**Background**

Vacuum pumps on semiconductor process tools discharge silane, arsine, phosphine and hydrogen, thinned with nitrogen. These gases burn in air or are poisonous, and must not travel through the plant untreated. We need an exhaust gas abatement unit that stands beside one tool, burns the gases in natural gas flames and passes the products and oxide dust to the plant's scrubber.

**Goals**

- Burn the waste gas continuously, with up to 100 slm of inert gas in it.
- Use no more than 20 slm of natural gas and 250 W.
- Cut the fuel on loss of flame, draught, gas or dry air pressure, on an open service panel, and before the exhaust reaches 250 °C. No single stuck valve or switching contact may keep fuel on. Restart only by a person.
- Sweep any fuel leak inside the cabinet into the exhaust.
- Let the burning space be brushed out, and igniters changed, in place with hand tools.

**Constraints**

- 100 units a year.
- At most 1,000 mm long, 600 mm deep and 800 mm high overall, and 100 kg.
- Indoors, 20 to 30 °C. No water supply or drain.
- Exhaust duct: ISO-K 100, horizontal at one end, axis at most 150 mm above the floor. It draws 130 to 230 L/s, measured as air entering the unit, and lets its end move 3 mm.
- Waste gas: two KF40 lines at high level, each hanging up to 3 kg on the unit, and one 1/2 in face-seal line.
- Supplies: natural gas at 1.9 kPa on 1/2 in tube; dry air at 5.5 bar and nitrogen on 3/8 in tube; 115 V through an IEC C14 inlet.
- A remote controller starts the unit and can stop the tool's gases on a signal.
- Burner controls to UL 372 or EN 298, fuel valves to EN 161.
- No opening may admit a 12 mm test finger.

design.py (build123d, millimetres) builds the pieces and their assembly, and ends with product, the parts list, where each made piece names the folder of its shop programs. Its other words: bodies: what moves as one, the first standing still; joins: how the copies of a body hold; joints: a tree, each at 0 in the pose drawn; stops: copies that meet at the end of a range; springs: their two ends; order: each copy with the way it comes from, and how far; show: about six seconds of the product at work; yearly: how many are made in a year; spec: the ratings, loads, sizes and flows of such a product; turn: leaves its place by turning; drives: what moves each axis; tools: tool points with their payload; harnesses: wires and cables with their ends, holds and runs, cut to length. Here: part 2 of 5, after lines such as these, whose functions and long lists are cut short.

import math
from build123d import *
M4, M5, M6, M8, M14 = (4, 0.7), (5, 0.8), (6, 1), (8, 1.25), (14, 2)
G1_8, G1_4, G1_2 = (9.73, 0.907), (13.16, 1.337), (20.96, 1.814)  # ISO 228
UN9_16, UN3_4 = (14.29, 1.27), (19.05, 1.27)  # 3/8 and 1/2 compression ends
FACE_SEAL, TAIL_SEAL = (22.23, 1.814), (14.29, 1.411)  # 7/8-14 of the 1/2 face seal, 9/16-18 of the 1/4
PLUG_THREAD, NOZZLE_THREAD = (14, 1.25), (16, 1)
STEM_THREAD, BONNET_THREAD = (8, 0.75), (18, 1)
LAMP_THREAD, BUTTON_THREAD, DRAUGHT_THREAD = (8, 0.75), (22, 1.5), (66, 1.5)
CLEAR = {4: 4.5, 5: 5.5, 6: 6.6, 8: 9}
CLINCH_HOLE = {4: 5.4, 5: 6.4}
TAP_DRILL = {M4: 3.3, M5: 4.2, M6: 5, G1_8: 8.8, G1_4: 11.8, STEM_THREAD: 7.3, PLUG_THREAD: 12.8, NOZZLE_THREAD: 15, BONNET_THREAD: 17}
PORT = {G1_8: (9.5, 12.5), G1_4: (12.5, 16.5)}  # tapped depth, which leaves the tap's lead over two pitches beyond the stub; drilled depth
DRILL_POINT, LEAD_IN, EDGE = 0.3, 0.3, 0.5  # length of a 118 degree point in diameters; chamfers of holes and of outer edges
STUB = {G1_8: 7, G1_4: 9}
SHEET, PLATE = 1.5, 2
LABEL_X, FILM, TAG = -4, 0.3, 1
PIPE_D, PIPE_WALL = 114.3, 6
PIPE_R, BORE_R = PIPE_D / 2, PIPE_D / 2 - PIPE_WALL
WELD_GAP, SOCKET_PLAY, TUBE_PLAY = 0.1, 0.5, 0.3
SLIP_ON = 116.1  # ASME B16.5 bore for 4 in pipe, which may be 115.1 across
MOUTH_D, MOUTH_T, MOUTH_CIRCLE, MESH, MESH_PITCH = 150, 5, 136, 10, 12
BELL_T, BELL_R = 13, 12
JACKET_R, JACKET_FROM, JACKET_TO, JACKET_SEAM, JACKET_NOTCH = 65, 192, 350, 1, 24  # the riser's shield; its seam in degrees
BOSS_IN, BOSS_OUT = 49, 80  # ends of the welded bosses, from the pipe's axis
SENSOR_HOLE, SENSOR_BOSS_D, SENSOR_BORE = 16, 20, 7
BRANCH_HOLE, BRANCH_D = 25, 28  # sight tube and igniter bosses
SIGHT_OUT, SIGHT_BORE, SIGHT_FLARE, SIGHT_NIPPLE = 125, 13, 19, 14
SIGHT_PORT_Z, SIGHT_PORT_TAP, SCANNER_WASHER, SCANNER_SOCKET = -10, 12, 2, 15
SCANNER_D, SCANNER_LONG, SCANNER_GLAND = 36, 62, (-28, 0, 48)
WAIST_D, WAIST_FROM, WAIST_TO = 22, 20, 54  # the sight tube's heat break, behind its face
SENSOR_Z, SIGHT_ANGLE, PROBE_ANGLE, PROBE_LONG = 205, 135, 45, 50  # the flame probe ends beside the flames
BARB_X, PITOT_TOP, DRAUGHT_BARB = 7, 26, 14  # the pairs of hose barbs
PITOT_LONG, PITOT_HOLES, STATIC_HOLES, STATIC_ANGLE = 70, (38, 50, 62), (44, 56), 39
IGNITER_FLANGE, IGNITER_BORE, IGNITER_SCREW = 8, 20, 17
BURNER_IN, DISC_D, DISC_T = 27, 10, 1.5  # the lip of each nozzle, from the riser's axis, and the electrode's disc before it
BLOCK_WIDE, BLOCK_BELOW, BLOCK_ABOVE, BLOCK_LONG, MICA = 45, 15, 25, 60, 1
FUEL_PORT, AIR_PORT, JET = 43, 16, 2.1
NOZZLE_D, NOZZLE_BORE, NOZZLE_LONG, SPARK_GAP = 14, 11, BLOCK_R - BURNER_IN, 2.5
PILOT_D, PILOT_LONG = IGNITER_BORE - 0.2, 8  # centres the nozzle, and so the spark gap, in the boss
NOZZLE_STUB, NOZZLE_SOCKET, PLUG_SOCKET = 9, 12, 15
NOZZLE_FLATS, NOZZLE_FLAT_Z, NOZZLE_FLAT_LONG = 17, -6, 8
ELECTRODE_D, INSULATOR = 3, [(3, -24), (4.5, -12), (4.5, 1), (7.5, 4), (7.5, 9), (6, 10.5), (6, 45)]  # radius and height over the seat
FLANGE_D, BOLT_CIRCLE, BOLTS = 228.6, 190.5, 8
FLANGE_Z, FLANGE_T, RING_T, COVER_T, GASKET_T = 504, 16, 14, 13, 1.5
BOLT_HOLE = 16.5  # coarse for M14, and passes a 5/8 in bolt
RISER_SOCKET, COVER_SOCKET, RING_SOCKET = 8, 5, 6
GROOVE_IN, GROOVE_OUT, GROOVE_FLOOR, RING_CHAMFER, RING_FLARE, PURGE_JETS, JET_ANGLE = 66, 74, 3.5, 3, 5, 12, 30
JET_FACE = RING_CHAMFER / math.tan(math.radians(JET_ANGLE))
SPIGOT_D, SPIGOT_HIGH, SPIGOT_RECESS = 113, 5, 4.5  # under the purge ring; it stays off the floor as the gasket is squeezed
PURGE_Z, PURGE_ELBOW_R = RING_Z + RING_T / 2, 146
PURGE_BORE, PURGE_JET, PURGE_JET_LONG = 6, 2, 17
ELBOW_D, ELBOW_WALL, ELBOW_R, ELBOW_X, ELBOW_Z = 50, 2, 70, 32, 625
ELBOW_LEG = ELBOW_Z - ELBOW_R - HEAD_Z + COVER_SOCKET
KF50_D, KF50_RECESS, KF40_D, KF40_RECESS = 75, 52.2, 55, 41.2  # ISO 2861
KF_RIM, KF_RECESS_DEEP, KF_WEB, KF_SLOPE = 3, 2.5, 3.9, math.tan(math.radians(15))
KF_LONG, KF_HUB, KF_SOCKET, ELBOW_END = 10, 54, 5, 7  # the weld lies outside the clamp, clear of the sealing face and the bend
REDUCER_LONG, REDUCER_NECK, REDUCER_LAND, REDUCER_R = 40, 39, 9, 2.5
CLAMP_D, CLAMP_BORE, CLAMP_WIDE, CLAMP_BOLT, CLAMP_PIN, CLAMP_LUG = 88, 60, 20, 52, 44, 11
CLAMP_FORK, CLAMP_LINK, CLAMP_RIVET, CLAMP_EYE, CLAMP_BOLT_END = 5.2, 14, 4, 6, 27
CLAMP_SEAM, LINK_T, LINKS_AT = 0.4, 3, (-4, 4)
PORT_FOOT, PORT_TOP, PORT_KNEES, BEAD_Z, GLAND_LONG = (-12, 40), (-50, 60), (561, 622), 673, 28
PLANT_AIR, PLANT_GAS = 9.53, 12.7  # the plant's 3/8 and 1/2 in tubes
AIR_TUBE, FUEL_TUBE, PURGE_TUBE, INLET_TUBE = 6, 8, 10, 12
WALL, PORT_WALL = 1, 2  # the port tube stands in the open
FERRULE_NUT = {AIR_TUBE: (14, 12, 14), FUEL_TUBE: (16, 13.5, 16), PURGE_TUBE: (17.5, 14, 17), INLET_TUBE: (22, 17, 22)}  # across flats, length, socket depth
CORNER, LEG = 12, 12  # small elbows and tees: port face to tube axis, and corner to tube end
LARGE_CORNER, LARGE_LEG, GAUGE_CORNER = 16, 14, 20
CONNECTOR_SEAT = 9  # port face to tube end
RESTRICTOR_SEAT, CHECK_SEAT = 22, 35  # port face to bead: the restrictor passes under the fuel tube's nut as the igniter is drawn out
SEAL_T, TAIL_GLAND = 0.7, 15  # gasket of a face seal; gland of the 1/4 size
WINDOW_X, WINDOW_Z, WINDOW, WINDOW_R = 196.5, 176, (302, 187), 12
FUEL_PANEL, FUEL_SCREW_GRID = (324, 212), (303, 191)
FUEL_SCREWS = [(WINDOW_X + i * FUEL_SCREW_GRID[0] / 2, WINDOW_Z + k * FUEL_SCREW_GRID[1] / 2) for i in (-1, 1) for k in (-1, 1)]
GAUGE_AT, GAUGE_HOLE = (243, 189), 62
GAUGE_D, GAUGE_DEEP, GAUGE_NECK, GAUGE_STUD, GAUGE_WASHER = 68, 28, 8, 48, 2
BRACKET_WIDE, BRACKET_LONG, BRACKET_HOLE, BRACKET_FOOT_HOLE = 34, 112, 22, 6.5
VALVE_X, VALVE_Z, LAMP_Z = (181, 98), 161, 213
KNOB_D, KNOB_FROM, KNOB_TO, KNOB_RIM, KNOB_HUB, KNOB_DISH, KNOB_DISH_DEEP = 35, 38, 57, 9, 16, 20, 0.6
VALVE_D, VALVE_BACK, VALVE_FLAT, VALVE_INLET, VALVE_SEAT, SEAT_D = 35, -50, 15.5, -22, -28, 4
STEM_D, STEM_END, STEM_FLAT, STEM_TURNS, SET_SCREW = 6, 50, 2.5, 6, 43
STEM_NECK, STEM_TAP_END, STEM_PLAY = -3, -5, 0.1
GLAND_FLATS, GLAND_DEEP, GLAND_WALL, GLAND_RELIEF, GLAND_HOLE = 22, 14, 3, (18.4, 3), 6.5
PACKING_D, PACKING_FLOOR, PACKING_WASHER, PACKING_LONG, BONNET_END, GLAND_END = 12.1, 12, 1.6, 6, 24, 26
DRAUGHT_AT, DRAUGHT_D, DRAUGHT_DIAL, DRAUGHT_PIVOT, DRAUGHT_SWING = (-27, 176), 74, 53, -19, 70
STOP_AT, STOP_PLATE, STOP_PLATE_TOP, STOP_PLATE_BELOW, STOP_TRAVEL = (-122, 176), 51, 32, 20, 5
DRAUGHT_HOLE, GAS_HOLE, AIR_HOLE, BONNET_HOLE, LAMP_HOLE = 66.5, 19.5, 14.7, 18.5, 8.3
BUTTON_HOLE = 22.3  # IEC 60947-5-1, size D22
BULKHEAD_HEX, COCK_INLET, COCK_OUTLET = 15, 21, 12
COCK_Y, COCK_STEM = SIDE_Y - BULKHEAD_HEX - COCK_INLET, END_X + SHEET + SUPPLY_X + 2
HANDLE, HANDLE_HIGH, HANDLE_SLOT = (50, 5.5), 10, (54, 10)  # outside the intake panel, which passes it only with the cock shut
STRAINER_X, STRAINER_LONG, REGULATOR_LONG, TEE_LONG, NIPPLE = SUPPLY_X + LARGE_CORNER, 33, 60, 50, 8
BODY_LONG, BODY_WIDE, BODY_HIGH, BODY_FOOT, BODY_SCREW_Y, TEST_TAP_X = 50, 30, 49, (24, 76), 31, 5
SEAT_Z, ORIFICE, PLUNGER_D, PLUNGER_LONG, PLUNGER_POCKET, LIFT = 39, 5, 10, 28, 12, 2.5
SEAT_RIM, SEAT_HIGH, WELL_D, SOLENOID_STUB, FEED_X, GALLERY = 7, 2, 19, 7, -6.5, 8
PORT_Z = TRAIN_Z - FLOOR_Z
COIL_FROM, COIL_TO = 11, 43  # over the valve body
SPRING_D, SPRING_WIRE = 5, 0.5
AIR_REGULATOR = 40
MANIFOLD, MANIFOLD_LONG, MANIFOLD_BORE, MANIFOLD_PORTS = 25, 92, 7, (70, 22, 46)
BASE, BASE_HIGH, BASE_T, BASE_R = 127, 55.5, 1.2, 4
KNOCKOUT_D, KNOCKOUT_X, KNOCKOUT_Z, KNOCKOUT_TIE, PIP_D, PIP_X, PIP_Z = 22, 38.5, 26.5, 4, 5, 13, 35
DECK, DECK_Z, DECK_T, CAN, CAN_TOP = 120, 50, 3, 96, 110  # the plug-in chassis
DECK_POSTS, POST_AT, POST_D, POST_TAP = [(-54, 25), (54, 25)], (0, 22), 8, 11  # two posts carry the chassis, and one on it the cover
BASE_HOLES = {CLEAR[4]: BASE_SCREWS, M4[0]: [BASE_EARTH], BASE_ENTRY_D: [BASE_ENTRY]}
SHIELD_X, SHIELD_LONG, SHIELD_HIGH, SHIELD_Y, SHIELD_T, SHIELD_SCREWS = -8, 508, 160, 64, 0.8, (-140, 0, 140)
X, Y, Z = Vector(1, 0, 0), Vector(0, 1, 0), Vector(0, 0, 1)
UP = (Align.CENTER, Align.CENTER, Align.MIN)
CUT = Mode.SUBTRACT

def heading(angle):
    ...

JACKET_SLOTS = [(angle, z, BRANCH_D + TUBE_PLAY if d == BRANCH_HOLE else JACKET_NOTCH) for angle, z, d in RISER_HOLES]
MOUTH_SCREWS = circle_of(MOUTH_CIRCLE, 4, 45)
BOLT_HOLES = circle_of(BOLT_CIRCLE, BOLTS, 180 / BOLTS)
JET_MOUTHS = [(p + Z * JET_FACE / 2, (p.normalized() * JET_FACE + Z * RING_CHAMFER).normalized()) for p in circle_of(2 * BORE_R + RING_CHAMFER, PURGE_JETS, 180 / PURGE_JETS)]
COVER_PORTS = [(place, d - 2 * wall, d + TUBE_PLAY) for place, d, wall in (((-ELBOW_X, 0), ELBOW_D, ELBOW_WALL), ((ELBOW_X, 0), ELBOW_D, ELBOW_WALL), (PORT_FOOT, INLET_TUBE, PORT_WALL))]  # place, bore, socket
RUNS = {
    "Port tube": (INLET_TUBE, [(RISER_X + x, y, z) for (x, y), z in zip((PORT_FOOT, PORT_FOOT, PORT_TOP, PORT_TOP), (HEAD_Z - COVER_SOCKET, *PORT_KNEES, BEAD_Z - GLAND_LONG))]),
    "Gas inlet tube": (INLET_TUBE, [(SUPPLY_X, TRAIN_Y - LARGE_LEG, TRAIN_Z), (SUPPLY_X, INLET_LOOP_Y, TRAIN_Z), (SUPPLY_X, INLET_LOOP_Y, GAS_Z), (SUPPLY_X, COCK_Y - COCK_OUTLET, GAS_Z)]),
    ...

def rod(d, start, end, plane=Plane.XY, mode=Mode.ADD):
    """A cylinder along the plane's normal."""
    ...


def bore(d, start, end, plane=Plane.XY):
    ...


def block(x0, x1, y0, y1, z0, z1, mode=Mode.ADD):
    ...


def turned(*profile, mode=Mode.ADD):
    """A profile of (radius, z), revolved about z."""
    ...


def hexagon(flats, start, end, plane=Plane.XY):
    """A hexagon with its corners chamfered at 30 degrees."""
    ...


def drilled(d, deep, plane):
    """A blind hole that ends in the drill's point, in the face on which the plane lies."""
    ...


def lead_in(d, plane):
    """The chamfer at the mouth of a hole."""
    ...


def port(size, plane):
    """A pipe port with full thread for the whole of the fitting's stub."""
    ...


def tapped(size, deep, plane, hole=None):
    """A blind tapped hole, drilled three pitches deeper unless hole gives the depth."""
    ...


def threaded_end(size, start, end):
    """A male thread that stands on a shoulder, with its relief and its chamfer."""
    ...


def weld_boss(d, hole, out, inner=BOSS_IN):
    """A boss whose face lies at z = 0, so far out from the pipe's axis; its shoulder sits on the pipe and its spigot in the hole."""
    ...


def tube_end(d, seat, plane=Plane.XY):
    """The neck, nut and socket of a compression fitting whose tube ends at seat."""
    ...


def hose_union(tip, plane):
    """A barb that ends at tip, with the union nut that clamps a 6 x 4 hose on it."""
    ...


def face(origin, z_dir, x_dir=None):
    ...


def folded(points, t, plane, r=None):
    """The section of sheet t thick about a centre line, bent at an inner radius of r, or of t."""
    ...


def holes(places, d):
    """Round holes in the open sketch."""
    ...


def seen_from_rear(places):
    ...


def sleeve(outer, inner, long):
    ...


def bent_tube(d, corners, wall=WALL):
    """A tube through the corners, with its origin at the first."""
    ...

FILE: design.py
def make_riser_shield():
    """A rolled jacket, open at both ends and at its upstream seam. It hangs on the igniter bosses and the sight tube, and is tacked to them."""
    with BuildPart() as jacket:
        with BuildSketch(Plane.XZ.rotated((0, 0, 180 + JACKET_SEAM / 2))):
            with Locations((JACKET_R, JACKET_FROM)):
                Rectangle(SHIELD_T, JACKET_TO - JACKET_FROM, align=Align.MIN)
        revolve(axis=Axis.Z, revolution_arc=360 - JACKET_SEAM)
        for angle, z, wide in JACKET_SLOTS:
            with BuildSketch(face(Z * JACKET_FROM, heading(angle))):
                SlotCenterToCenter(2 * (z - JACKET_FROM), wide, rotation=90)
            extrude(amount=BOSS_OUT, mode=CUT)
    return jacket.part


def make_mouth_flange():
    """It lies against the pipe's end, bore to bore, and is fillet welded from outside."""
    with BuildPart() as flange:
        with BuildSketch():
            Circle(MOUTH_D / 2)
            Circle(BORE_R, mode=CUT)
            holes(MOUTH_SCREWS, M4[0])
        extrude(amount=MOUTH_T)
    return flange.part


def make_intake_bell():
    """Rounds the pipe's mouth: the flow is even at the pitot probes, and the suction on the fuel jets and process lines stays low."""
    with BuildPart() as bell:
        rod(MOUTH_D, 0, BELL_T)
        chamfer(bell.edges().filter_by(GeomType.CIRCLE), EDGE)
        bore(2 * BORE_R, 0, BELL_T)
        fillet(bell.edges().group_by(Axis.Z)[-1].sort_by(SortBy.RADIUS)[0], BELL_R)
        for place in MOUTH_SCREWS:
            bore(CLEAR[4], 0, BELL_T, face(place, Z))
    return bell.part


def make_mouth_screen():
    cells = [(MESH_PITCH * i, MESH_PITCH * k) for i in range(-5, 6) for k in range(-5, 6) if MESH_PITCH * math.hypot(i, k) < BORE_R + BELL_R]
    with BuildPart() as screen:
        with BuildSketch():
            Circle(MOUTH_D / 2)
            holes(MOUTH_SCREWS, CLEAR[4])
            with Locations(*cells):
                Rectangle(MESH, MESH, mode=CUT)
        extrude(amount=SHEET)
    return screen.part


def make_sensor_boss():
    with BuildPart() as boss:
        weld_boss(SENSOR_BOSS_D, SENSOR_HOLE, BOSS_OUT)
        port(G1_8, Plane.XY)
        bore(SENSOR_BORE, BOSS_IN - BOSS_OUT, 0)
    return boss.part


def make_sight_tube():
    """It looks between the two burners and takes in both mouths. Dry air enters before the scanner's window and sweeps the bore
    against the dust; the thin waist keeps the riser's heat back."""
    with BuildPart() as tube:
        weld_boss(BRANCH_D, BRANCH_HOLE, SIGHT_OUT)
        bore(BRANCH_D, -WAIST_TO, -WAIST_FROM)
        rod(WAIST_D, -WAIST_TO, -WAIST_FROM)
        threaded_end(G1_2, 0, SIGHT_NIPPLE)
        bore(SIGHT_BORE, BOSS_IN - SIGHT_OUT, SIGHT_NIPPLE)
        drilled(SIGHT_FLARE, SIGHT_OUT - BOSS_IN - WAIST_FROM, face((0, 0, BOSS_IN - SIGHT_OUT), -Z))
        tapped(G1_8, SIGHT_PORT_TAP, face((0, BRANCH_D / 2, SIGHT_PORT_Z), Y))
    return tube.part


def make_igniter_boss():
    with BuildPart() as boss:
        rod(BLOCK_WIDE, -IGNITER_FLANGE, 0)
        chamfer(boss.edges().filter_by(GeomType.CIRCLE), EDGE)
        weld_boss(BRANCH_D, BRANCH_HOLE, BOSS_OUT)
        bore(IGNITER_BORE, BOSS_IN - BOSS_OUT, 0)
        for side in (-1, 1):
            bore(M5[0], -IGNITER_FLANGE, 0, face((side * IGNITER_SCREW, 0, 0), Z))
    return boss.part


# Igniters


def make_igniter_gasket():
    with BuildPart() as gasket:
        with BuildSketch():
            SlotOverall(BLOCK_WIDE, 2 * BLOCK_BELOW)
            holes([(0, 0)], IGNITER_BORE)
            holes([(-IGNITER_SCREW, 0), (IGNITER_SCREW, 0)], CLEAR[5])
        extrude(amount=MICA)
    return gasket.part


def make_igniter_block():
    """Fuel enters at the cool end; dry air joins it, and keeps the nozzle swept while the fuel is off."""
    with BuildPart() as body:
        block(-BLOCK_WIDE / 2, BLOCK_WIDE / 2, -BLOCK_BELOW, BLOCK_ABOVE, 0, BLOCK_LONG)
        tapped(PLUG_THREAD, PLUG_SOCKET, Plane.XY.offset(BLOCK_LONG), BLOCK_LONG)
        tapped(NOZZLE_THREAD, NOZZLE_SOCKET, face((0, 0, 0), -Z))
        for side in (-1, 1):
            bore(CLEAR[5], 0, BLOCK_LONG, face((side * IGNITER_SCREW, 0, 0), Z))
        for z in (FUEL_PORT, AIR_PORT):
            port(G1_8, face((0, BLOCK_ABOVE, z), Y))
            bore(JET, 0, BLOCK_ABOVE, face((0, 0, z), Y))
    return body.part


def make_igniter_nozzle():
    with BuildPart() as nozzle:
        rod(NOZZLE_D, -NOZZLE_LONG, 0)
        chamfer(nozzle.edges().group_by(Axis.Z)[0], 2 * EDGE)
        turned((0, 0), (PILOT_D / 2, 0), (PILOT_D / 2, EDGE - PILOT_LONG), (PILOT_D / 2 - EDGE, -PILOT_LONG), (0, -PILOT_LONG))
        threaded_end(NOZZLE_THREAD, 0, NOZZLE_STUB)
        bore(NOZZLE_BORE, -NOZZLE_LONG, NOZZLE_STUB)
        with Locations((0, 0, NOZZLE_FLAT_Z)), GridLocations(NOZZLE_FLATS + NOZZLE_D, 1, 2, 1):
            Box(NOZZLE_D, NOZZLE_D, NOZZLE_FLAT_LONG, mode=CUT)  # spanner flats
    return nozzle.part


def make_spark_igniter():
    """The shell, rolled over the insulator's collar."""
    with BuildPart() as shell:
        rod(PLUG_THREAD[0], -12, 0)
        rod(20, 0, 2)  # captive sealing washer
        hexagon(21, 2, 12)
        turned(*INSULATOR, (0, INSULATOR[-1][1]), (0, INSULATOR[0][1]), mode=CUT)
    return shell.part


def make_igniter_insulator():
    with BuildPart() as insulator:
        turned(*INSULATOR, (ELECTRODE_D / 2, INSULATOR[-1][1]), (ELECTRODE_D / 2, INSULATOR[0][1]))
    return insulator.part


def make_igniter_electrode():
    """Its disc spreads the fuel into the scoop's air, sparks across both to the nozzle's lip, and holds the flame in its wake. It passes the nozzle's bore."""
    tip = -BLOCK_LONG - NOZZLE_LONG - SPARK_GAP - DISC_T
    with BuildPart() as electrode:
        rod(ELECTRODE_D, tip, 45)
        rod(DISC_D, tip, tip + DISC_T)
        rod(6, 45, 53)  # terminal
    return electrode.part


def make_igniter_boot():
    with BuildPart() as boot:
        rod(18, 32, 66)
        fillet(boot.edges().group_by(Axis.Z)[-1], 5)
        rod(13, 0, 32, face((0, 0, 54), -Y))
        bore(11.6, 32, 45)
        bore(6, 45, 53)
    return boot.part


def make_thermocouple():
    with BuildPart() as probe:
        rod(3, -PROBE_LONG, 0)
        rod(G1_8[0], -STUB[G1_8], 0)
        hexagon(12, 0, 5)
        rod(6, 5, 40)
        hexagon(11, 9, 20)
    return probe.part


def make_limit_thermostat():
    with BuildPart() as switch:
        rod(6, -BOSS_OUT, 0)
        rod(G1_8[0], -STUB[G1_8], 0)
        hexagon(17, 0, 8)
        rod(16, 8, 36)
    return switch.part


def make_riser_thermostat():
    """Its stem ends in the boss, and takes the wall's temperature; a neck keeps the head cool."""
    with BuildPart() as switch:
        rod(6, BORE_R - BOSS_OUT, 40)
        rod(G1_8[0], -STUB[G1_8], 0)
        hexagon(17, 0, 8)
        rod(16, 40, 68)
    return switch.part


def make_flame_scanner():
    """Its union nut draws the sealed window on to the washer, whichever way the cable gland points."""
    with BuildPart() as scanner:
        rod(SCANNER_D, SCANNER_SOCKET + 1, SCANNER_LONG)
        chamfer(scanner.edges().filter_by(GeomType.CIRCLE), 3)
        hexagon(27, 0, SCANNER_SOCKET + 1)
        hexagon(14, 0, -SCANNER_GLAND[0], face(Z * SCANNER_GLAND[2], -X))
        bore(G1_2[0], 0, SCANNER_SOCKET)
    return scanner.part


def make_scanner_washer():
    return sleeve(18, SIGHT_BORE, SCANNER_WASHER)


def make_pitot_probe():
    """The holes that face the flow lead to one barb, and those to each side, where a round stem bears the static pressure, to the other:
    it reads one velocity head, whatever the suction."""
    with BuildPart() as probe:
        rod(6, -PITOT_LONG, 0)
        rod(G1_8[0], -STUB[G1_8], 0)
        hexagon(12, 0, 6)
        block(-11, 11, -4, 4, 6, 14)
        for side in (-1, 1):
            hose_union(PITOT_TOP - 14, face((side * BARB_X, 0, 14), Z))
        for angle, depths in ((0, PITOT_HOLES), (-STATIC_ANGLE, STATIC_HOLES), (STATIC_ANGLE, STATIC_HOLES)):
            for deep in depths:
                bore(1, 2, 3, face((0, 0, -deep), heading(180 + angle)))
    return probe.part


# Inlet head


def flange_disc(t, edge=EDGE):
    """A disc of the flange stack; its bolt holes straddle the centre lines."""
    with BuildPart() as disc:
        rod(FLANGE_D, 0, t)
        if edge:
            chamfer(disc.edges().filter_by(GeomType.CIRCLE), edge)
        with Locations(*BOLT_HOLES):
            Cylinder(BOLT_HOLE / 2, t, align=UP, mode=CUT)
    return disc.part


def make_riser_flange():
    with BuildPart() as flange:
        add(flange_disc(FLANGE_T))
        bore(2 * BORE_R, 0, FLANGE_T)
        bore(SLIP_ON, 0, RISER_SOCKET)
        lead_in(SLIP_ON, face((0, 0, 0), -Z))
        bore(SPIGOT_D + SOCKET_PLAY, FLANGE_T - SPIGOT_RECESS, FLANGE_T)
        lead_in(SPIGOT_D + SOCKET_PLAY, Plane.XY.offset(FLANGE_T))
    return flange.part


def make_flange_gasket():
    with BuildPart() as gasket:
        add(flange_disc(GASKET_T, 0))
        bore(PIPE_D, 0, GASKET_T)
    return gasket.part


def make_purge_ring():
    """Two radial ports feed a groove under the upper gasket; jets lead from it down into the bore.
    Its spigot enters the riser flange; upside down, it would hold the cover off its gasket."""
    lip = BORE_R + RING_CHAMFER
    with BuildPart() as ring:
        add(flange_disc(RING_T))
        turned((0, 0), (SPIGOT_D / 2, 0), (SPIGOT_D / 2, EDGE - SPIGOT_HIGH), (SPIGOT_D / 2 - EDGE, -SPIGOT_HIGH), (0, -SPIGOT_HIGH))
        turned((0, -SPIGOT_HIGH), (lip, -SPIGOT_HIGH), (lip, 0), (BORE_R, JET_FACE), (BORE_R, RING_T - RING_FLARE), (BORE_R + RING_FLARE, RING_T), (0, RING_T), mode=CUT)
        turned((GROOVE_IN, GROOVE_FLOOR), (GROOVE_OUT, GROOVE_FLOOR), (GROOVE_OUT, RING_T), (GROOVE_IN, RING_T), mode=CUT)
        for way in (X, -X):
            bore(PURGE_BORE, GROOVE_OUT - 2, FLANGE_D / 2, face((0, 0, RING_T / 2), way))
            drilled(PURGE_TUBE + WELD_GAP, RING_SOCKET, face(way * FLANGE_D / 2 + Z * RING_T / 2, way))
        for mouth, way in JET_MOUTHS:
            bore(PURGE_JET, -1, PURGE_JET_LONG, face(mouth, way))
    return ring.part


def make_purge_connector():
    with BuildPart() as fitting:
        rod(PURGE_TUBE, -RING_SOCKET, 0)
        turned((0, 0), (9, 0), (7.5, 1.5), (7.5, 14), (6.5, 15), (6.5, 19), (0, 19))  # weld fillet, barrel and neck
        hexagon(16, 19, 25)
        rod(12, 25, 27)
        rod(UN9_16[0], 27, 37)
        chamfer(fitting.edges().group_by(Axis.Z)[-1], 0.8)
        bore(7, -RING_SOCKET, 37)
        bore(PLANT_AIR, 28, 37)
    return fitting.part


def make_purge_stub():
    return sleeve(PURGE_TUBE, PURGE_TUBE - 2 * WALL, PURGE_ELBOW_R - LEG - FLANGE_D / 2 + RING_SOCKET)


def make_purge_elbow():
    with BuildPart() as elbow:
        Box(15, 16, 15)
        fillet(elbow.edges(), 3)
        rod(12, 0, LEG)
        tube_end(PURGE_TUBE, LEG)
        rod(12, 0, 13, Plane.YZ)
        rod(UN9_16[0], 13, 23, Plane.YZ)
        bore(7, -3.5, LEG)
        bore(6.8, 0, 23, Plane.YZ)
        bore(PLANT_AIR, 14, 23, Plane.YZ)
    return elbow.part


def make_inlet_cover():
    with BuildPart() as cover:
        add(flange_disc(COVER_T))
        for place, passage, seat in COVER_PORTS:
            bore(passage, 0, COVER_T, face((*place, 0), Z))
            bore(seat, COVER_T - COVER_SOCKET, COVER_T, face((*place, 0), Z))
    return cover.part


def make_inlet_elbow():
    with BuildPart() as elbow:
        with BuildLine(Plane.XZ) as path:
            Line((0, 0), (0, ELBOW_LEG))
            RadiusArc((0, ELBOW_LEG), (ELBOW_R, ELBOW_LEG + ELBOW_R), ELBOW_R)
            Line((ELBOW_R, ELBOW_LEG + ELBOW_R), (ELBOW_R + ELBOW_END, ELBOW_LEG + ELBOW_R))
        with BuildSketch():
            Circle(ELBOW_D / 2)
            Circle(ELBOW_D / 2 - ELBOW_WALL, mode=CUT)
        sweep(path=path.line)
    return elbow.part


def kf_profile(d, recess, neck, passage=None):
    """A KF flange from its bore, over its face at z = 0, to where its 15 degree back meets the neck."""
    return [(passage or neck / 2 - ELBOW_WALL, KF_RECESS_DEEP), (recess / 2, KF_RECESS_DEEP), (recess / 2, 0), (d / 2, 0), (d / 2, KF_RIM), (neck / 2, KF_RIM + KF_SLOPE * (d - neck) / 2)]


def make_kf50_flange():
    """The elbow's straight end is centred in a socket, and welded at the end of the hub."""
    passage, seat, floor = ELBOW_D / 2 - ELBOW_WALL, (ELBOW_D + TUBE_PLAY) / 2, KF_LONG - KF_SOCKET
    with BuildPart() as flange:
        turned(*kf_profile(KF50_D, KF50_RECESS, KF_HUB, passage), (KF_HUB / 2, KF_LONG - EDGE), (KF_HUB / 2 - EDGE, KF_LONG), (seat, KF_LONG), (seat, floor), (passage, floor))
    return flange.part


def make_reducer():
    """KF50 at z = 0, KF40 at its far end."""
    large = kf_profile(KF50_D, KF50_RECESS, ELBOW_D)
    small = [(r, REDUCER_LONG - z) for r, z in reversed(kf_profile(KF40_D, KF40_RECESS, REDUCER_NECK))]
    cone = [(ELBOW_D / 2, REDUCER_LAND), (REDUCER_NECK / 2, REDUCER_LONG - REDUCER_LAND)]
    with BuildPart() as reducer:
        turned(*large, *cone, *small, *[(r - ELBOW_WALL, z) for r, z in reversed(cone)])
        for _, z in (large[-1], small[0]):
            fillet(reducer.edges().filter_by(GeomType.CIRCLE).filter_by_position(Axis.Z, z - 0.01, z + 0.01), REDUCER_R)
    return reducer.part


def make_dust_cap():
    """Soft; its skirt draws in behind the KF40 flange."""
    rim, skirt = KF40_D / 2, 22
    back = -KF_RIM - KF_SLOPE * (rim - skirt)
    with BuildPart() as cap:
        turned((0, 1.5), (20, 1.5), (23, 0), (rim, 0), (rim, -KF_RIM), (skirt, back), (skirt, -10), (skirt + 1.5, -10), (skirt + 2, -6.5), (rim + 0.5, -4.5), (rim + 1.5, -3), (rim + 1.5, 0), (rim + 0.5, 1.2), (24, 1.5), (21, 3), (0, 3))
        with Locations((0, 0, 1)), PolarLocations(24.5, 16):
            Cone(2, 1.2, 2.5, align=UP)  # grips
    return cap.part


def make_centring_ring():
    with BuildPart() as ring:
        Cylinder(26, 8)
        Cylinder(27.5, KF_WEB)
        Cylinder(25, 8, mode=CUT)
    return ring.part


def make_centring_ring_seal():
    with BuildPart() as seal:
        Torus(30, 2.5)
    return seal.part


def clamp_jaw(side):
    """The half of a KF50 clamp on that side of y = 0: forked lug at +x, twice slotted hinge ear at -x, and the die's seam round its back."""
    groove = [(r, KF_RIM + KF_WEB / 2 + 0.02 + KF_SLOPE * (KF50_D / 2 - r)) for r in (CLAMP_BORE / 2 - 1, KF50_D / 2 + 2)]
    half = CLAMP_WIDE / 2
    with BuildPart() as jaw:
        with BuildSketch():
            Circle(CLAMP_D / 2)
            with Locations((CLAMP_BOLT - 5, 0)):
                RectangleRounded(24, 2 * CLAMP_LUG, 3)
            with Locations((5 - CLAMP_PIN, 0)):
                RectangleRounded(20, 26, 5)
            Circle(CLAMP_BORE / 2, mode=CUT)
        extrude(amount=half, both=True)
        chamfer(jaw.edges().group_by(Axis.Z)[0] + jaw.edges().group_by(Axis.Z)[-1], 1)
        turned((CLAMP_D / 2 - 1, -2), (CLAMP_D / 2 + CLAMP_SEAM, 0), (CLAMP_D / 2 - 1, 2))
        turned(*groove, *[(r, -z) for r, z in reversed(groove)], mode=CUT)
        with BuildSketch():
            Polygon((-CLAMP_D, side * 3), (CLAMP_D, side * 0.5), (0, -side * 4 * CLAMP_D), align=None)  # the split
        extrude(amount=half, both=True, mode=CUT)
        block(CLAMP_BOLT - 5, CLAMP_D, 0, side * 20, -CLAMP_FORK / 2, CLAMP_FORK / 2, CUT)
        for z in LINKS_AT:
            block(5 - CLAMP_PIN, -CLAMP_D, 0, side * 20, z - LINK_T / 2 - 0.1, z + LINK_T / 2 + 0.1, CUT)
        for pin in [(-CLAMP_PIN, side * CLAMP_LINK / 2, 0)] + [(CLAMP_BOLT, CLAMP_EYE, 0)] * (side > 0):
            rod(CLAMP_RIVET, -half, half, face(pin, Z))
            for way in (Z, -Z):
                rod(5, half - 1, half + 0.8, face(pin, way))
    return jaw.part


def make_fixed_jaw():
    return clamp_jaw(1)


def make_swing_jaw():
    with BuildPart() as jaw:
        add(clamp_jaw(-1))
        with BuildSketch(*[Plane.XY.offset(z) for z in LINKS_AT]):
            with Locations((-CLAMP_PIN, 0)):
                SlotCenterToCenter(CLAMP_LINK, 8, rotation=90)  # the two hinge links turn on this jaw too
            holes([(-CLAMP_PIN, CLAMP_LINK / 2)], CLAMP_RIVET + 0.1)
        extrude(amount=LINK_T / 2, both=True)
    return jaw.part


def make_clamp_bolt():
    eye = face((CLAMP_BOLT, CLAMP_EYE, 0), Z)
    with BuildPart() as bolt:
        rod(9, -2.5, 2.5, eye)
        rod(4.5, -CLAMP_EYE, 2, face((CLAMP_BOLT, 0, 0), -Y))
        rod(M5[0], 2, CLAMP_BOLT_END, face((CLAMP_BOLT, 0, 0), -Y))
        bore(CLAMP_RIVET + 0.1, -2.5, 2.5, eye)
    return bolt.part


def make_wing_nut():
    with BuildPart() as nut:
        Cone(6.5, 4.5, 9, align=UP)
        with BuildSketch(Plane.XZ):
            for side in (-1, 1):
                with Locations((side * 7, 10)):
                    SlotOverall(15, 7, rotation=side * 50)
        extrude(amount=1.25, both=True)
        bore(M5[0], 0, 20)
    return nut.part


def make_port_tube():
    return bent_tube(*RUNS["Port tube"], PORT_WALL)


def make_face_seal_gland():
    passage = INLET_TUBE / 2 - PORT_WALL
    with BuildPart() as gland:
        turned((5.1, 0.7), (6.65, 0.7), (7.25, 0), (7.85, 0.7), (9.9, 0.7), (9.9, 5), (7.5, 5), (7.5, 9), (INLET_TUBE / 2, 10), (INLET_TUBE / 2, GLAND_LONG), (passage, GLAND_LONG), (passage, 7), (5.1, 5))
    return gland.part


def make_face_seal_nut():
    with BuildPart() as nut:
        hexagon(27, -14.2, 8.2)
        bore(FACE_SEAL[0], -14.2, 5)
        bore(15.5, 0, 9)
        bore(1.6, -20, 20, face((0, 0, 0.5), Y))  # leak test holes
    return nut.part


def make_face_seal_gasket():
    return sleeve(19.8, 11.2, SEAL_T)


def make_face_seal_plug():
    with BuildPart() as plug:
        rod(19.4, 0, 3)
        rod(FACE_SEAL[0], 3, 15)
        hexagon(24, 15, 23)
    return plug.part


# Fuel panel and its needle valves


def make_fuel_panel():
    with BuildPart() as panel:
        with BuildSketch():
            with Locations((-WINDOW_X, WINDOW_Z)):
                RectangleRounded(*FUEL_PANEL, 3)
            holes(seen_from_rear(FUEL_SCREWS), CLINCH_HOLE[5])
            holes(seen_from_rear([GAUGE_AT]), GAUGE_HOLE)
            holes([(-x, VALVE_Z) for x in VALVE_X], BONNET_HOLE)
            holes([(-x, LAMP_Z) for x in VALVE_X], LAMP_HOLE)
        extrude(amount=-PLATE)
    return panel.part


def make_needle_valve_body():
    """z = 0 is the fuel panel's face. Gas enters from below and leaves through the seat at the back."""
    with BuildPart() as body:
        rod(VALVE_D, VALVE_BACK, -PLATE)
        chamfer(body.edges().filter_by(GeomType.CIRCLE), EDGE)
        threaded_end(BONNET_THREAD, -PLATE, BONNET_END)
        block(-VALVE_D, VALVE_D, -VALVE_D, -VALVE_FLAT, VALVE_BACK, 0, CUT)
        bore(PACKING_D, PACKING_FLOOR, BONNET_END)
        lead_in(PACKING_D, Plane.XY.offset(BONNET_END))
        bore(STEM_THREAD[0], STEM_TAP_END, PACKING_FLOOR)
        bore(TAP_DRILL[STEM_THREAD], VALVE_SEAT, 0)
        bore(SEAT_D, VALVE_BACK, VALVE_SEAT)
        port(G1_8, face((0, 0, VALVE_BACK), -Z))
        port(G1_8, face((0, -VALVE_FLAT, VALVE_INLET), -Y))
    return body.part


def make_needle_stem():
    shoulder, crest, r = PACKING_FLOOR - STEM_TURNS * STEM_THREAD[1], STEM_THREAD[0] / 2, STEM_D / 2
    with BuildPart() as stem:
        turned((0, VALVE_SEAT - 5), (SEAT_D / 2 - 1.25, VALVE_SEAT - 5), (SEAT_D / 2 + 0.5, VALVE_SEAT + 2), (SEAT_D / 2 + 0.5, STEM_NECK), (crest - EDGE, STEM_NECK), (crest, STEM_NECK + EDGE), (crest, shoulder - LEAD_IN), (crest - LEAD_IN, shoulder), (r, shoulder), (r, STEM_END - EDGE), (r - EDGE, STEM_END), (0, STEM_END))
        block(-r, r, STEM_FLAT, r, KNOB_FROM + 1, STEM_END, CUT)
    return stem.part


def make_packing_washer():
    return sleeve(12, 6.4, PACKING_WASHER)


def make_stem_packing():
    return sleeve(PACKING_D, STEM_D - 0.04, PACKING_LONG)


def make_packing_follower():
    return sleeve(PACKING_D - STEM_PLAY, STEM_D + STEM_PLAY, GLAND_END - PACKING_FLOOR - PACKING_WASHER - PACKING_LONG)


def make_gland_nut():
    with BuildPart() as nut:
        hexagon(GLAND_FLATS, -GLAND_DEEP, GLAND_WALL)
        bore(BONNET_THREAD[0], -GLAND_DEEP, 0)
        lead_in(BONNET_THREAD[0], face((0, 0, -GLAND_DEEP), -Z))
        bore(GLAND_RELIEF[0], -GLAND_RELIEF[1], 0)
        bore(GLAND_HOLE, 0, GLAND_WALL)
    return nut.part


def hex_nut(d, flats, high):
    with BuildPart() as nut:
        hexagon(flats, 0, high)
        bore(d, 0, high)
    return nut.part


def make_bonnet_nut():
    return hex_nut(BONNET_THREAD[0], 24, 5)

def make_valve_knob():
    with BuildPart() as knob:
        rod(KNOB_D, KNOB_TO - KNOB_RIM, KNOB_TO)
        fillet(knob.edges().filter_by(GeomType.CIRCLE), 2)
        rod(KNOB_HUB, KNOB_FROM, KNOB_TO - KNOB_RIM)
        chamfer(knob.edges().group_by(Axis.Z)[0], EDGE)
        bore(KNOB_DISH, KNOB_TO - KNOB_DISH_DEEP, KNOB_TO)
        bore(STEM_D + STEM_PLAY, KNOB_FROM, STEM_END)
        lead_in(STEM_D + STEM_PLAY, face((0, 0, KNOB_FROM), -Z))
        bore(M4[0], 0, KNOB_HUB, face((0, 0, SET_SCREW), Y))
    return knob.part


def ticks(inner, outer, count, start, span, z, centre=(0, 0)):
    """Engraved scale marks."""
    with BuildSketch(Plane.XY.offset(z)) as marks:
        with Locations(centre), PolarLocations((inner + outer) / 2, count, start, span, endpoint=True):
            Rectangle(outer - inner, 0.6)
    extrude(marks.sketch, amount=-0.4, mode=CUT)


def pointer(long, tail, hub, angle):
    with BuildPart() as hand:
        with BuildSketch(Plane.XY.offset(1)):
            Polygon((-tail, -1.5), (long, -0.3), (long, 0.3), (-tail, 1.5), align=None, rotation=angle)
            Circle(hub / 2)
        extrude(amount=0.5)
        rod(1.5, -3, 1)
    return hand.part


def make_fuel_gauge():
    back = -GAUGE_DEEP - GAUGE_NECK
    with BuildPart() as case:
        rod(GAUGE_D, -GAUGE_DEEP, 0)
        fillet(case.edges().group_by(Axis.Z)[0], 2)
        block(-7, 7, -7, 7, back, -GAUGE_DEEP)
        rod(G1_4[0], back - STUB[G1_4], back)
        bore(GAUGE_HOLE - 1, -7, 0)
        bore(1.6, -9.2, 0)
        bore(3, back - STUB[G1_4], back)
    return case.part


def make_fuel_gauge_dial():
    with BuildPart() as dial:
        add(sleeve(GAUGE_HOLE - 1, 1.6, 0.8))
        ticks(25, 28, 31, -45, 270, 0.8)
        ticks(22, 28, 7, -45, 270, 0.8)
    return dial.part


def make_fuel_gauge_pointer():
    return pointer(24, 10, 6, 225)


def make_fuel_gauge_window():
    with BuildPart() as window:
        rod(GAUGE_HOLE - 1, -2, 0)
    return window.part


def make_gauge_bracket():
    """Holds the gauge against the fuel panel; the holes in its feet clear the weld flanges of the studs."""
    toe, leg, foot, web = BRACKET_LONG / 2, GAUGE_D / 2 + 2, -SHEET / 2, -GAUGE_DEEP - SHEET / 2
    with BuildPart() as bracket:
        extrude(folded([(-toe, foot), (-leg, foot), (-leg, web), (leg, web), (leg, foot), (toe, foot)], SHEET, Plane.YZ), amount=BRACKET_WIDE / 2, both=True)
        bore(BRACKET_HOLE, -GAUGE_DEEP - SHEET, 0)
        for side in (-1, 1):
            bore(BRACKET_FOOT_HOLE, -SHEET, 0, face((0, side * GAUGE_STUD, 0), Z))
    return bracket.part


def make_lamp():
    with BuildPart() as bezel:
        rod(11, 0, 1.5)
        chamfer(bezel.edges().group_by(Axis.Z)[-1], 0.5)
        rod(LAMP_THREAD[0], -18, 0)
        bore(5, -2, 1.5)
        bore(6, -2, -1)
    return bezel.part


def make_lamp_lens():
    with BuildPart() as lens:
        rod(9, 1.5, 7)
        fillet(lens.edges().group_by(Axis.Z)[-1], 3)
        rod(5, -2, 1.5)
        rod(6, -2, -1)  # bead
    return lens.part


def make_lamp_nut():
    return hex_nut(LAMP_THREAD[0], 10, 2)


# Draught gauge, stop button, bulkheads


def make_draught_gauge():
    with BuildPart() as case:
        rod(DRAUGHT_D, 0, 7)
        fillet(case.edges().group_by(Axis.Z)[-1], 2.5)
        rod(DRAUGHT_THREAD[0], -38, 0)
        turned((0, 0), (DRAUGHT_DIAL / 2, 0), (DRAUGHT_DIAL / 2, 6), (DRAUGHT_DIAL / 2 + 1, 7), (0, 7), mode=CUT)
        for start, end in ((0, 0.8), (3.5, 5.5)):
            bore(DRAUGHT_DIAL + 2, start, end)  # seats of dial and window
        bore(1.6, -2.2, 0, face((0, DRAUGHT_PIVOT, 0), Z))
        for side in (-1, 1):
            block(side * 2.5, side * 6, -DRAUGHT_DIAL / 2, DRAUGHT_PIVOT - 1, 0, 3)  # the movement's bridge
            hose_union(12, face((0, side * DRAUGHT_BARB, -38), -Z))
    return case.part


def make_draught_gauge_dial():
    with BuildPart() as dial:
        rod(DRAUGHT_DIAL + 2, 0, 0.8)
        block(-6, 6, -DRAUGHT_DIAL, DRAUGHT_PIVOT - 1, 0, 1, CUT)
        bore(4, 0, 1, face((0, DRAUGHT_PIVOT, 0), Z))
        ticks(33, 36, 21, 90 - DRAUGHT_SWING / 2, DRAUGHT_SWING, 0.8, (0, DRAUGHT_PIVOT))
        ticks(29, 36, 6, 90 - DRAUGHT_SWING / 2, DRAUGHT_SWING, 0.8, (0, DRAUGHT_PIVOT))
    return dial.part


def make_draught_gauge_pointer():
    return pointer(36, 0.5, 3.5, 90 + DRAUGHT_SWING / 2)


def make_draught_gauge_window():
    with BuildPart() as window:
        rod(DRAUGHT_DIAL + 2, 3.5, 5.5)
    return window.part


def make_draught_gauge_ring():
    return sleeve(DRAUGHT_D, DRAUGHT_THREAD[0], 8)


def make_stop_plate():
    with BuildPart() as plate:
        with BuildSketch() as outline:
            Rectangle(STOP_PLATE, STOP_PLATE_TOP, align=(Align.CENTER, Align.MIN))
            fillet(outline.vertices().group_by(Axis.Y)[-1], 2)
            Ellipse(STOP_PLATE / 2, STOP_PLATE_BELOW)
            Circle(BUTTON_HOLE / 2, mode=CUT)
        extrude(amount=TAG)
    return plate.part


def make_stop_button():
    with BuildPart() as body:
        rod(36, 0, 11)
        fillet(body.edges().group_by(Axis.Z)[-1], 1.2)
        rod(BUTTON_THREAD[0], -13, 0)
        bore(18.2, 8 - STOP_TRAVEL, 11)
    return body.part


def make_stop_button_head():
    with BuildPart() as head:
        rod(40, 24, 39)
        fillet(head.edges().group_by(Axis.Z)[-1], 6)
        fillet(head.edges().group_by(Axis.Z)[0], 1.5)
        rod(18, 8, 24)
    return head.part


def make_stop_button_contacts():
    with BuildPart() as contacts:
        block(-15, 15, -15, 15, -19, -13)
        for side in (-1, 1):
            block(side * 0.15, side * 10, -19, 19, -47, -19)
    return contacts.part


def make_panel_nut():
    return hex_nut(BUTTON_THREAD[0], 27, 5)


def bulkhead_barrel(size, long, d):
    """The threaded barrel with an open compression end, outside the panel."""
    turned((0, 0), (size[0] / 2, 0), (size[0] / 2, long - 1), (size[0] / 2 - 1, long), (d / 2 + 1, long), (d / 2, long - 3), (d / 2, long - 12), (0, long - 12))


def bulkhead(size, long, d, flats, passage):
    with BuildPart() as connector:
        bulkhead_barrel(size, long, d)
        hexagon(flats, -BULKHEAD_HEX, 0)
        rod(G1_4[0], -BULKHEAD_HEX - STUB[G1_4], -BULKHEAD_HEX)
        bore(passage, -BULKHEAD_HEX - STUB[G1_4], long)
    return connector.part


def make_gas_bulkhead():
    return bulkhead(UN3_4, 32, PLANT_GAS, 24, 8)


def make_gas_bulkhead_nut():
    return hex_nut(UN3_4[0], 26, 7)


def make_air_bulkhead():
    return bulkhead(UN9_16, 28, PLANT_AIR, 19, 7)


def make_air_bulkhead_nut():
    return hex_nut(UN9_16[0], 19, 6)


# Fittings and tubes: a male thread points to -z from its shoulder


def corner_fitting(size, d, corner, leg, ways):
    half = FERRULE_NUT[d][0] * 0.45
    with BuildPart() as fitting:
        rod(size[0], -STUB[size], 0)
        rod(size[0] + 3, 0, 2)
        block(-leg + 3, leg - 3, -half, half, corner - half, corner + half)
        block(-half, half, -half, half, 2, corner)
        for way in ways:
            tube_end(d, leg, face((0, 0, corner), way))
            bore(d - 2, 0, leg, face((0, 0, corner), way))
        bore(size[0] - 5, -STUB[size], corner + 2.5)
    return fitting.part


def make_tube_elbow():
    return corner_fitting(G1_8, FUEL_TUBE, CORNER, LEG, [X])


def make_tube_tee():
    return corner_fitting(G1_8, FUEL_TUBE, CORNER, LEG, [X, -X])


def make_gas_elbow():
    return corner_fitting(G1_4, INLET_TUBE, LARGE_CORNER, LARGE_LEG, [X])


def make_gauge_elbow():
    """Its swivel nut draws the floor of the socket on to the washer, whichever way the elbow points."""
    with BuildPart() as elbow:
        hexagon(17, 0, 11)
        block(-9, 9, -9, 9, 11, GAUGE_CORNER + 8)
        tube_end(FUEL_TUBE, LEG, face((0, 0, GAUGE_CORNER), X))
        bore(G1_4[0], 0, STUB[G1_4])
        bore(5, 0, GAUGE_CORNER + 2.5)
        bore(FUEL_TUBE - 2, 0, LEG, face((0, 0, GAUGE_CORNER), X))
    return elbow.part


def make_gauge_washer():  # EN 837-1
    return sleeve(9.5, 5.2, GAUGE_WASHER)


def straight_fitting(size, d, passage):
    with BuildPart() as fitting:
        rod(size[0], -STUB[size], 0)
        hexagon(FERRULE_NUT[d][0], 0, CONNECTOR_SEAT - 4)
        tube_end(d, CONNECTOR_SEAT)
        bore(passage, -STUB[size], CONNECTOR_SEAT)
    return fitting.part


def make_tube_connector():
    return straight_fitting(G1_8, AIR_TUBE, 4.4)


def make_outlet_connector():
    return straight_fitting(G1_4, FUEL_TUBE, 6.4)


def face_seal_fitting(tip, passage):
    """Ends in a male 1/4 face seal, which parts sideways once its nut is off."""
    with BuildPart() as fitting:
        rod(G1_8[0], -STUB[G1_8], 0)
        hexagon(16, 0, tip - 15.7)
        rod(TAIL_SEAL[0], tip - 15.7, tip - 4.8)
        turned((0, 0), (6.1, 0), (6.1, tip - 0.4), (4.4, tip - 0.4), (4.05, tip), (3.8, tip), (3.45, tip - 0.4), (0, tip - 0.4))
        bore(passage, -STUB[G1_8], tip)
    return fitting.part


def make_air_restrictor():
    return face_seal_fitting(RESTRICTOR_SEAT, 2)


def make_check_valve():
    return face_seal_fitting(CHECK_SEAT, 4.6)


def tail_gland(d):
    """The gland of a 1/4 face seal, for welding to a tube."""
    with BuildPart() as gland:
        turned((0, 0.4), (3.45, 0.4), (3.8, 0), (4.05, 0), (4.4, 0.4), (5.7, 0.4), (5.7, 3), (0, 3))
        rod(12.65, 3, 4.8)
        rod(8.9, 4.8, 9)
        rod(d, 9, TAIL_GLAND)
        bore(d - 2 * WALL, 0, TAIL_GLAND)
    return gland.part


def make_fuel_gland():
    return tail_gland(FUEL_TUBE)


def make_air_gland():
    return tail_gland(AIR_TUBE)


def make_tail_nut():
    with BuildPart() as nut:
        hexagon(19, -12.7, 7.9)
        bore(TAIL_SEAL[0], -12.7, 4.8)
        bore(9.1, 0, 7.9)
    return nut.part


def make_tail_gasket():
    return sleeve(11.9, 5.6, SEAL_T)


def make_hex_nipple():
    with BuildPart() as nipple:
        rod(G1_4[0], -STUB[G1_4], NIPPLE + STUB[G1_4])
        hexagon(17, 0, NIPPLE)
        bore(8, -STUB[G1_4], NIPPLE + STUB[G1_4])
    return nipple.part


def make_header_tube():
    return sleeve(FUEL_TUBE, FUEL_TUBE - 2 * WALL, VALVE_X[0] - VALVE_X[1] - 2 * LEG)


def make_gas_inlet_tube():
    return bent_tube(*RUNS["Gas inlet tube"])


def make_supply_tube():
    return bent_tube(*RUNS["Supply tube"])


def make_gauge_tube():
    return bent_tube(*RUNS["Gauge tube"])


def make_long_fuel_tube():
    return bent_tube(*RUNS["Long fuel tube"])


def make_short_fuel_tube():
    return bent_tube(*RUNS["Short fuel tube"])


def make_front_air_tube():
    return bent_tube(*RUNS["Front air tube"])


def make_rear_air_tube():
    return bent_tube(*RUNS["Rear air tube"])


def make_scanner_air_tube():
    return bent_tube(*RUNS["Scanner air tube"])


# Fuel train: gas flows toward +x


def make_gas_cock():
    """Screwed on to the gas bulkhead; its long neck carries the stem through the intake panel."""
    with BuildPart() as body:
        rod(19, -20, 11, Plane.YZ)
        hexagon(20, -COCK_INLET, -10, Plane.YZ)
        tube_end(INLET_TUBE, COCK_OUTLET, Plane.YZ)
        rod(12, 0, 16)
        rod(8, 0, COCK_STEM - 0.3)
        bore(8, -COCK_INLET, COCK_OUTLET, Plane.YZ)
        bore(G1_4[0], -COCK_INLET, PORT[G1_4][0] - COCK_INLET, Plane.YZ)
        Sphere(6.6, mode=CUT)
        bore(5.1, 0, COCK_STEM)
    return body.part


def make_gas_cock_handle():
    """Drawn shut."""
    with BuildPart() as handle:
        Sphere(6.5)
        rod(5, 0, COCK_STEM)
        bore(8, -7, 7, Plane.XZ)
        with BuildSketch(Plane.XY.offset(COCK_STEM)):
            Circle(4)
            SlotOverall(*HANDLE, rotation=90)
        extrude(amount=HANDLE_HIGH)
    return handle.part


def make_gas_strainer():
    with BuildPart() as strainer:
        hexagon(22, 0, STRAINER_LONG)
        rod(G1_4[0], -STUB[G1_4], 0)
        port(G1_4, Plane.XY.offset(STRAINER_LONG))
        bore(8, -STUB[G1_4], STRAINER_LONG)
    return strainer.part


def make_gas_regulator():
    with BuildPart() as regulator:
        block(-REGULATOR_LONG / 2, REGULATOR_LONG / 2, -13, 13, -15, 14)
        turned((0, 14), (20, 14), (27, 19), (27, 25), (12, 32), (10, 55), (0, 55))
        for way in (X, -X):
            port(G1_4, face(way * REGULATOR_LONG / 2, way))
        bore(8, -REGULATOR_LONG / 2, REGULATOR_LONG / 2, Plane.YZ)
    return regulator.part


def make_switch_tee():
    end = TEE_LONG / 2 + STUB[G1_4]
    with BuildPart() as tee:
        block(-TEE_LONG / 2, TEE_LONG / 2, -9.5, 9.5, -9.5, 9.5)
        rod(18, 0, 20)
        rod(G1_4[0], -end, end, Plane.YZ)
        bore(8, -end, end, Plane.YZ)
        port(G1_4, Plane.XY.offset(20))
        bore(5, 0, 20)
    return tee.part


def pressure_switch(d, high):
    with BuildPart() as switch:
        rod(d, 10, high)
        fillet(switch.edges().filter_by(GeomType.CIRCLE), 3)
        hexagon(17, 0, 10)
        rod(G1_4[0], -STUB[G1_4], 0)
        bore(3, -STUB[G1_4], 0)
    return switch.part


def make_gas_pressure_switch():
    return pressure_switch(46, 48)


def make_air_pressure_switch():
    return pressure_switch(28, 42)


def make_shut_off_body():
    """Gas rises beside the raised seat, so that its pressure helps to shut the valve, and leaves down the middle.
    The plugged tap behind the seat is for testing it alone."""
    floor = SEAT_Z - SEAT_HIGH
    with BuildPart() as body:
        block(-BODY_LONG / 2, BODY_LONG / 2, -BODY_WIDE / 2, BODY_WIDE / 2, PORT_Z - 12, BODY_HIGH)
        fillet(body.edges().filter_by(Axis.Z), 4)
        Box(BODY_FOOT[0], BODY_WIDE / 2, PORT_Z, align=UP)
        with BuildSketch():
            RectangleRounded(*BODY_FOOT, 3)
            with GridLocations(1, 2 * BODY_SCREW_Y, 1, 2):
                SlotOverall(10, CLEAR[4], mode=CUT)
        extrude(amount=PLATE)
        bore(WELL_D, floor, BODY_HIGH)
        rod(SEAT_RIM, floor, SEAT_Z)
        for side, x in ((-1, FEED_X), (1, 0)):
            end = face((side * BODY_LONG / 2, 0, PORT_Z), X * side)
            port(G1_4, end)
            drilled(GALLERY, BODY_LONG / 2 - side * x - 1, end)
            drilled(ORIFICE, SEAT_Z - PORT_Z, face((x, 0, SEAT_Z), Z))
        port(G1_8, face((TEST_TAP_X, BODY_WIDE / 2, PORT_Z), Y))
    return body.part


def make_test_plug():
    with BuildPart() as plug:
        rod(G1_8[0], -STUB[G1_8], 0)
        with BuildSketch():
            RegularPolygon(2.5, 6, major_radius=False)
        extrude(amount=-4, mode=CUT)
    return plug.part


def make_solenoid():
    with BuildPart() as solenoid:
        block(-16, 16, -16, 16, COIL_FROM, COIL_TO)
        fillet(solenoid.edges().filter_by(Axis.Z), 5)
        block(-11, 11, 16, 24, 12, 34)
        hexagon(24, 0, COIL_FROM)
        rod(28, 0, 2)
        rod(WELL_D, -SOLENOID_STUB, 0)
        hexagon(14, COIL_TO, COIL_TO + 5)
        bore(PLUNGER_D + 0.2, -SOLENOID_STUB, SEAT_Z + PLUNGER_LONG + LIFT - BODY_HIGH)
    return solenoid.part


def make_solenoid_plunger():
    with BuildPart() as plunger:
        rod(PLUNGER_D, 0, PLUNGER_LONG)
        bore(8.5, 0, 2.5)
        bore(SPRING_D + 0.5, PLUNGER_LONG - PLUNGER_POCKET, PLUNGER_LONG)
    return plunger.part


def make_plunger_seal():
    with BuildPart() as seal:
        rod(8.5, 0, 2.5)
    return seal.part


def make_plunger_spring():
    return sleeve(SPRING_D, SPRING_D - 2 * SPRING_WIRE, PLUNGER_POCKET + LIFT)


# Air train: air flows toward +x


def make_air_regulator():
    with BuildPart() as regulator:
        Box(AIR_REGULATOR, AIR_REGULATOR, 30)
        fillet(regulator.edges().filter_by(Axis.Z), 6)
        turned((0, 15), (18, 15), (14, 35), (15, 35), (14, 58), (0, 58))
        rod(10, 0, 28, Plane.XZ)
        rod(40, 28, 50, Plane.XZ)  # its gauge, which looks up at the hatch
        bore(35, 48, 50, Plane.XZ)
        for way in (X, -X):
            port(G1_4, face(way * AIR_REGULATOR / 2, way))
        bore(5, -AIR_REGULATOR / 2, AIR_REGULATOR / 2, Plane.YZ)
    return regulator.part


def make_air_manifold():
    with BuildPart() as manifold:
        Box(MANIFOLD_LONG, MANIFOLD, MANIFOLD, align=(Align.MIN, Align.CENTER, Align.CENTER))
        bore(MANIFOLD_BORE, 0, MANIFOLD_LONG, Plane.YZ)
        port(G1_4, face((0, 0, 0), -X))
        port(G1_4, face((MANIFOLD_LONG, 0, 0), X))
        for x in MANIFOLD_PORTS:
            port(G1_8, face((x, 0, MANIFOLD / 2), Z))
    return manifold.part


# Flame relay


def make_relay_base():
    """A drawn box with two knockouts in each wall, each hanging on a tie; those of the +y wall and one in the floor are open."""
    with BuildPart() as base:
        Box(BASE, BASE, BASE_HIGH, align=UP)
        fillet(base.edges().filter_by(Axis.Z), BASE_R)
        fillet(base.edges().group_by(Axis.Z)[0], 2 * BASE_T)
        offset(amount=-BASE_T, openings=base.faces().sort_by(Axis.Z)[-1])
        for place in DECK_POSTS:
            rod(POST_D, BASE_T, DECK_Z, face((*place, 0), Z))
            bore(M4[0], DECK_Z - POST_TAP, DECK_Z, face((*place, 0), Z))
        for way in (X, Y, -X, -Y):
            for side in (-1, 1):
                across = Z.cross(way) * side
                knockout = face(way * BASE / 2 + across * KNOCKOUT_X + Z * KNOCKOUT_Z, way)
                if way == Y:
                    bore(KNOCKOUT_D, -BASE_T, 0, knockout)
                else:
                    rod(KNOCKOUT_D, -1.5 * BASE_T, -BASE_T, knockout)
                    bore(KNOCKOUT_D, -BASE_T / 2, 0, knockout)
                    rod(KNOCKOUT_TIE, -BASE_T, -BASE_T / 3, face(knockout.origin + Z * KNOCKOUT_D / 2, way))
                if way.X == 0:
                    pip = face(way * BASE / 2 + across * PIP_X + Z * PIP_Z, way)
                    rod(PIP_D, 0, BASE_T / 2, pip)
                    bore(PIP_D, -BASE_T, -BASE_T / 2, pip)
        for d, places in BASE_HOLES.items():
            for place in places:
                bore(d, 0, BASE_T, face((*place, 0), Z))
    return base.part
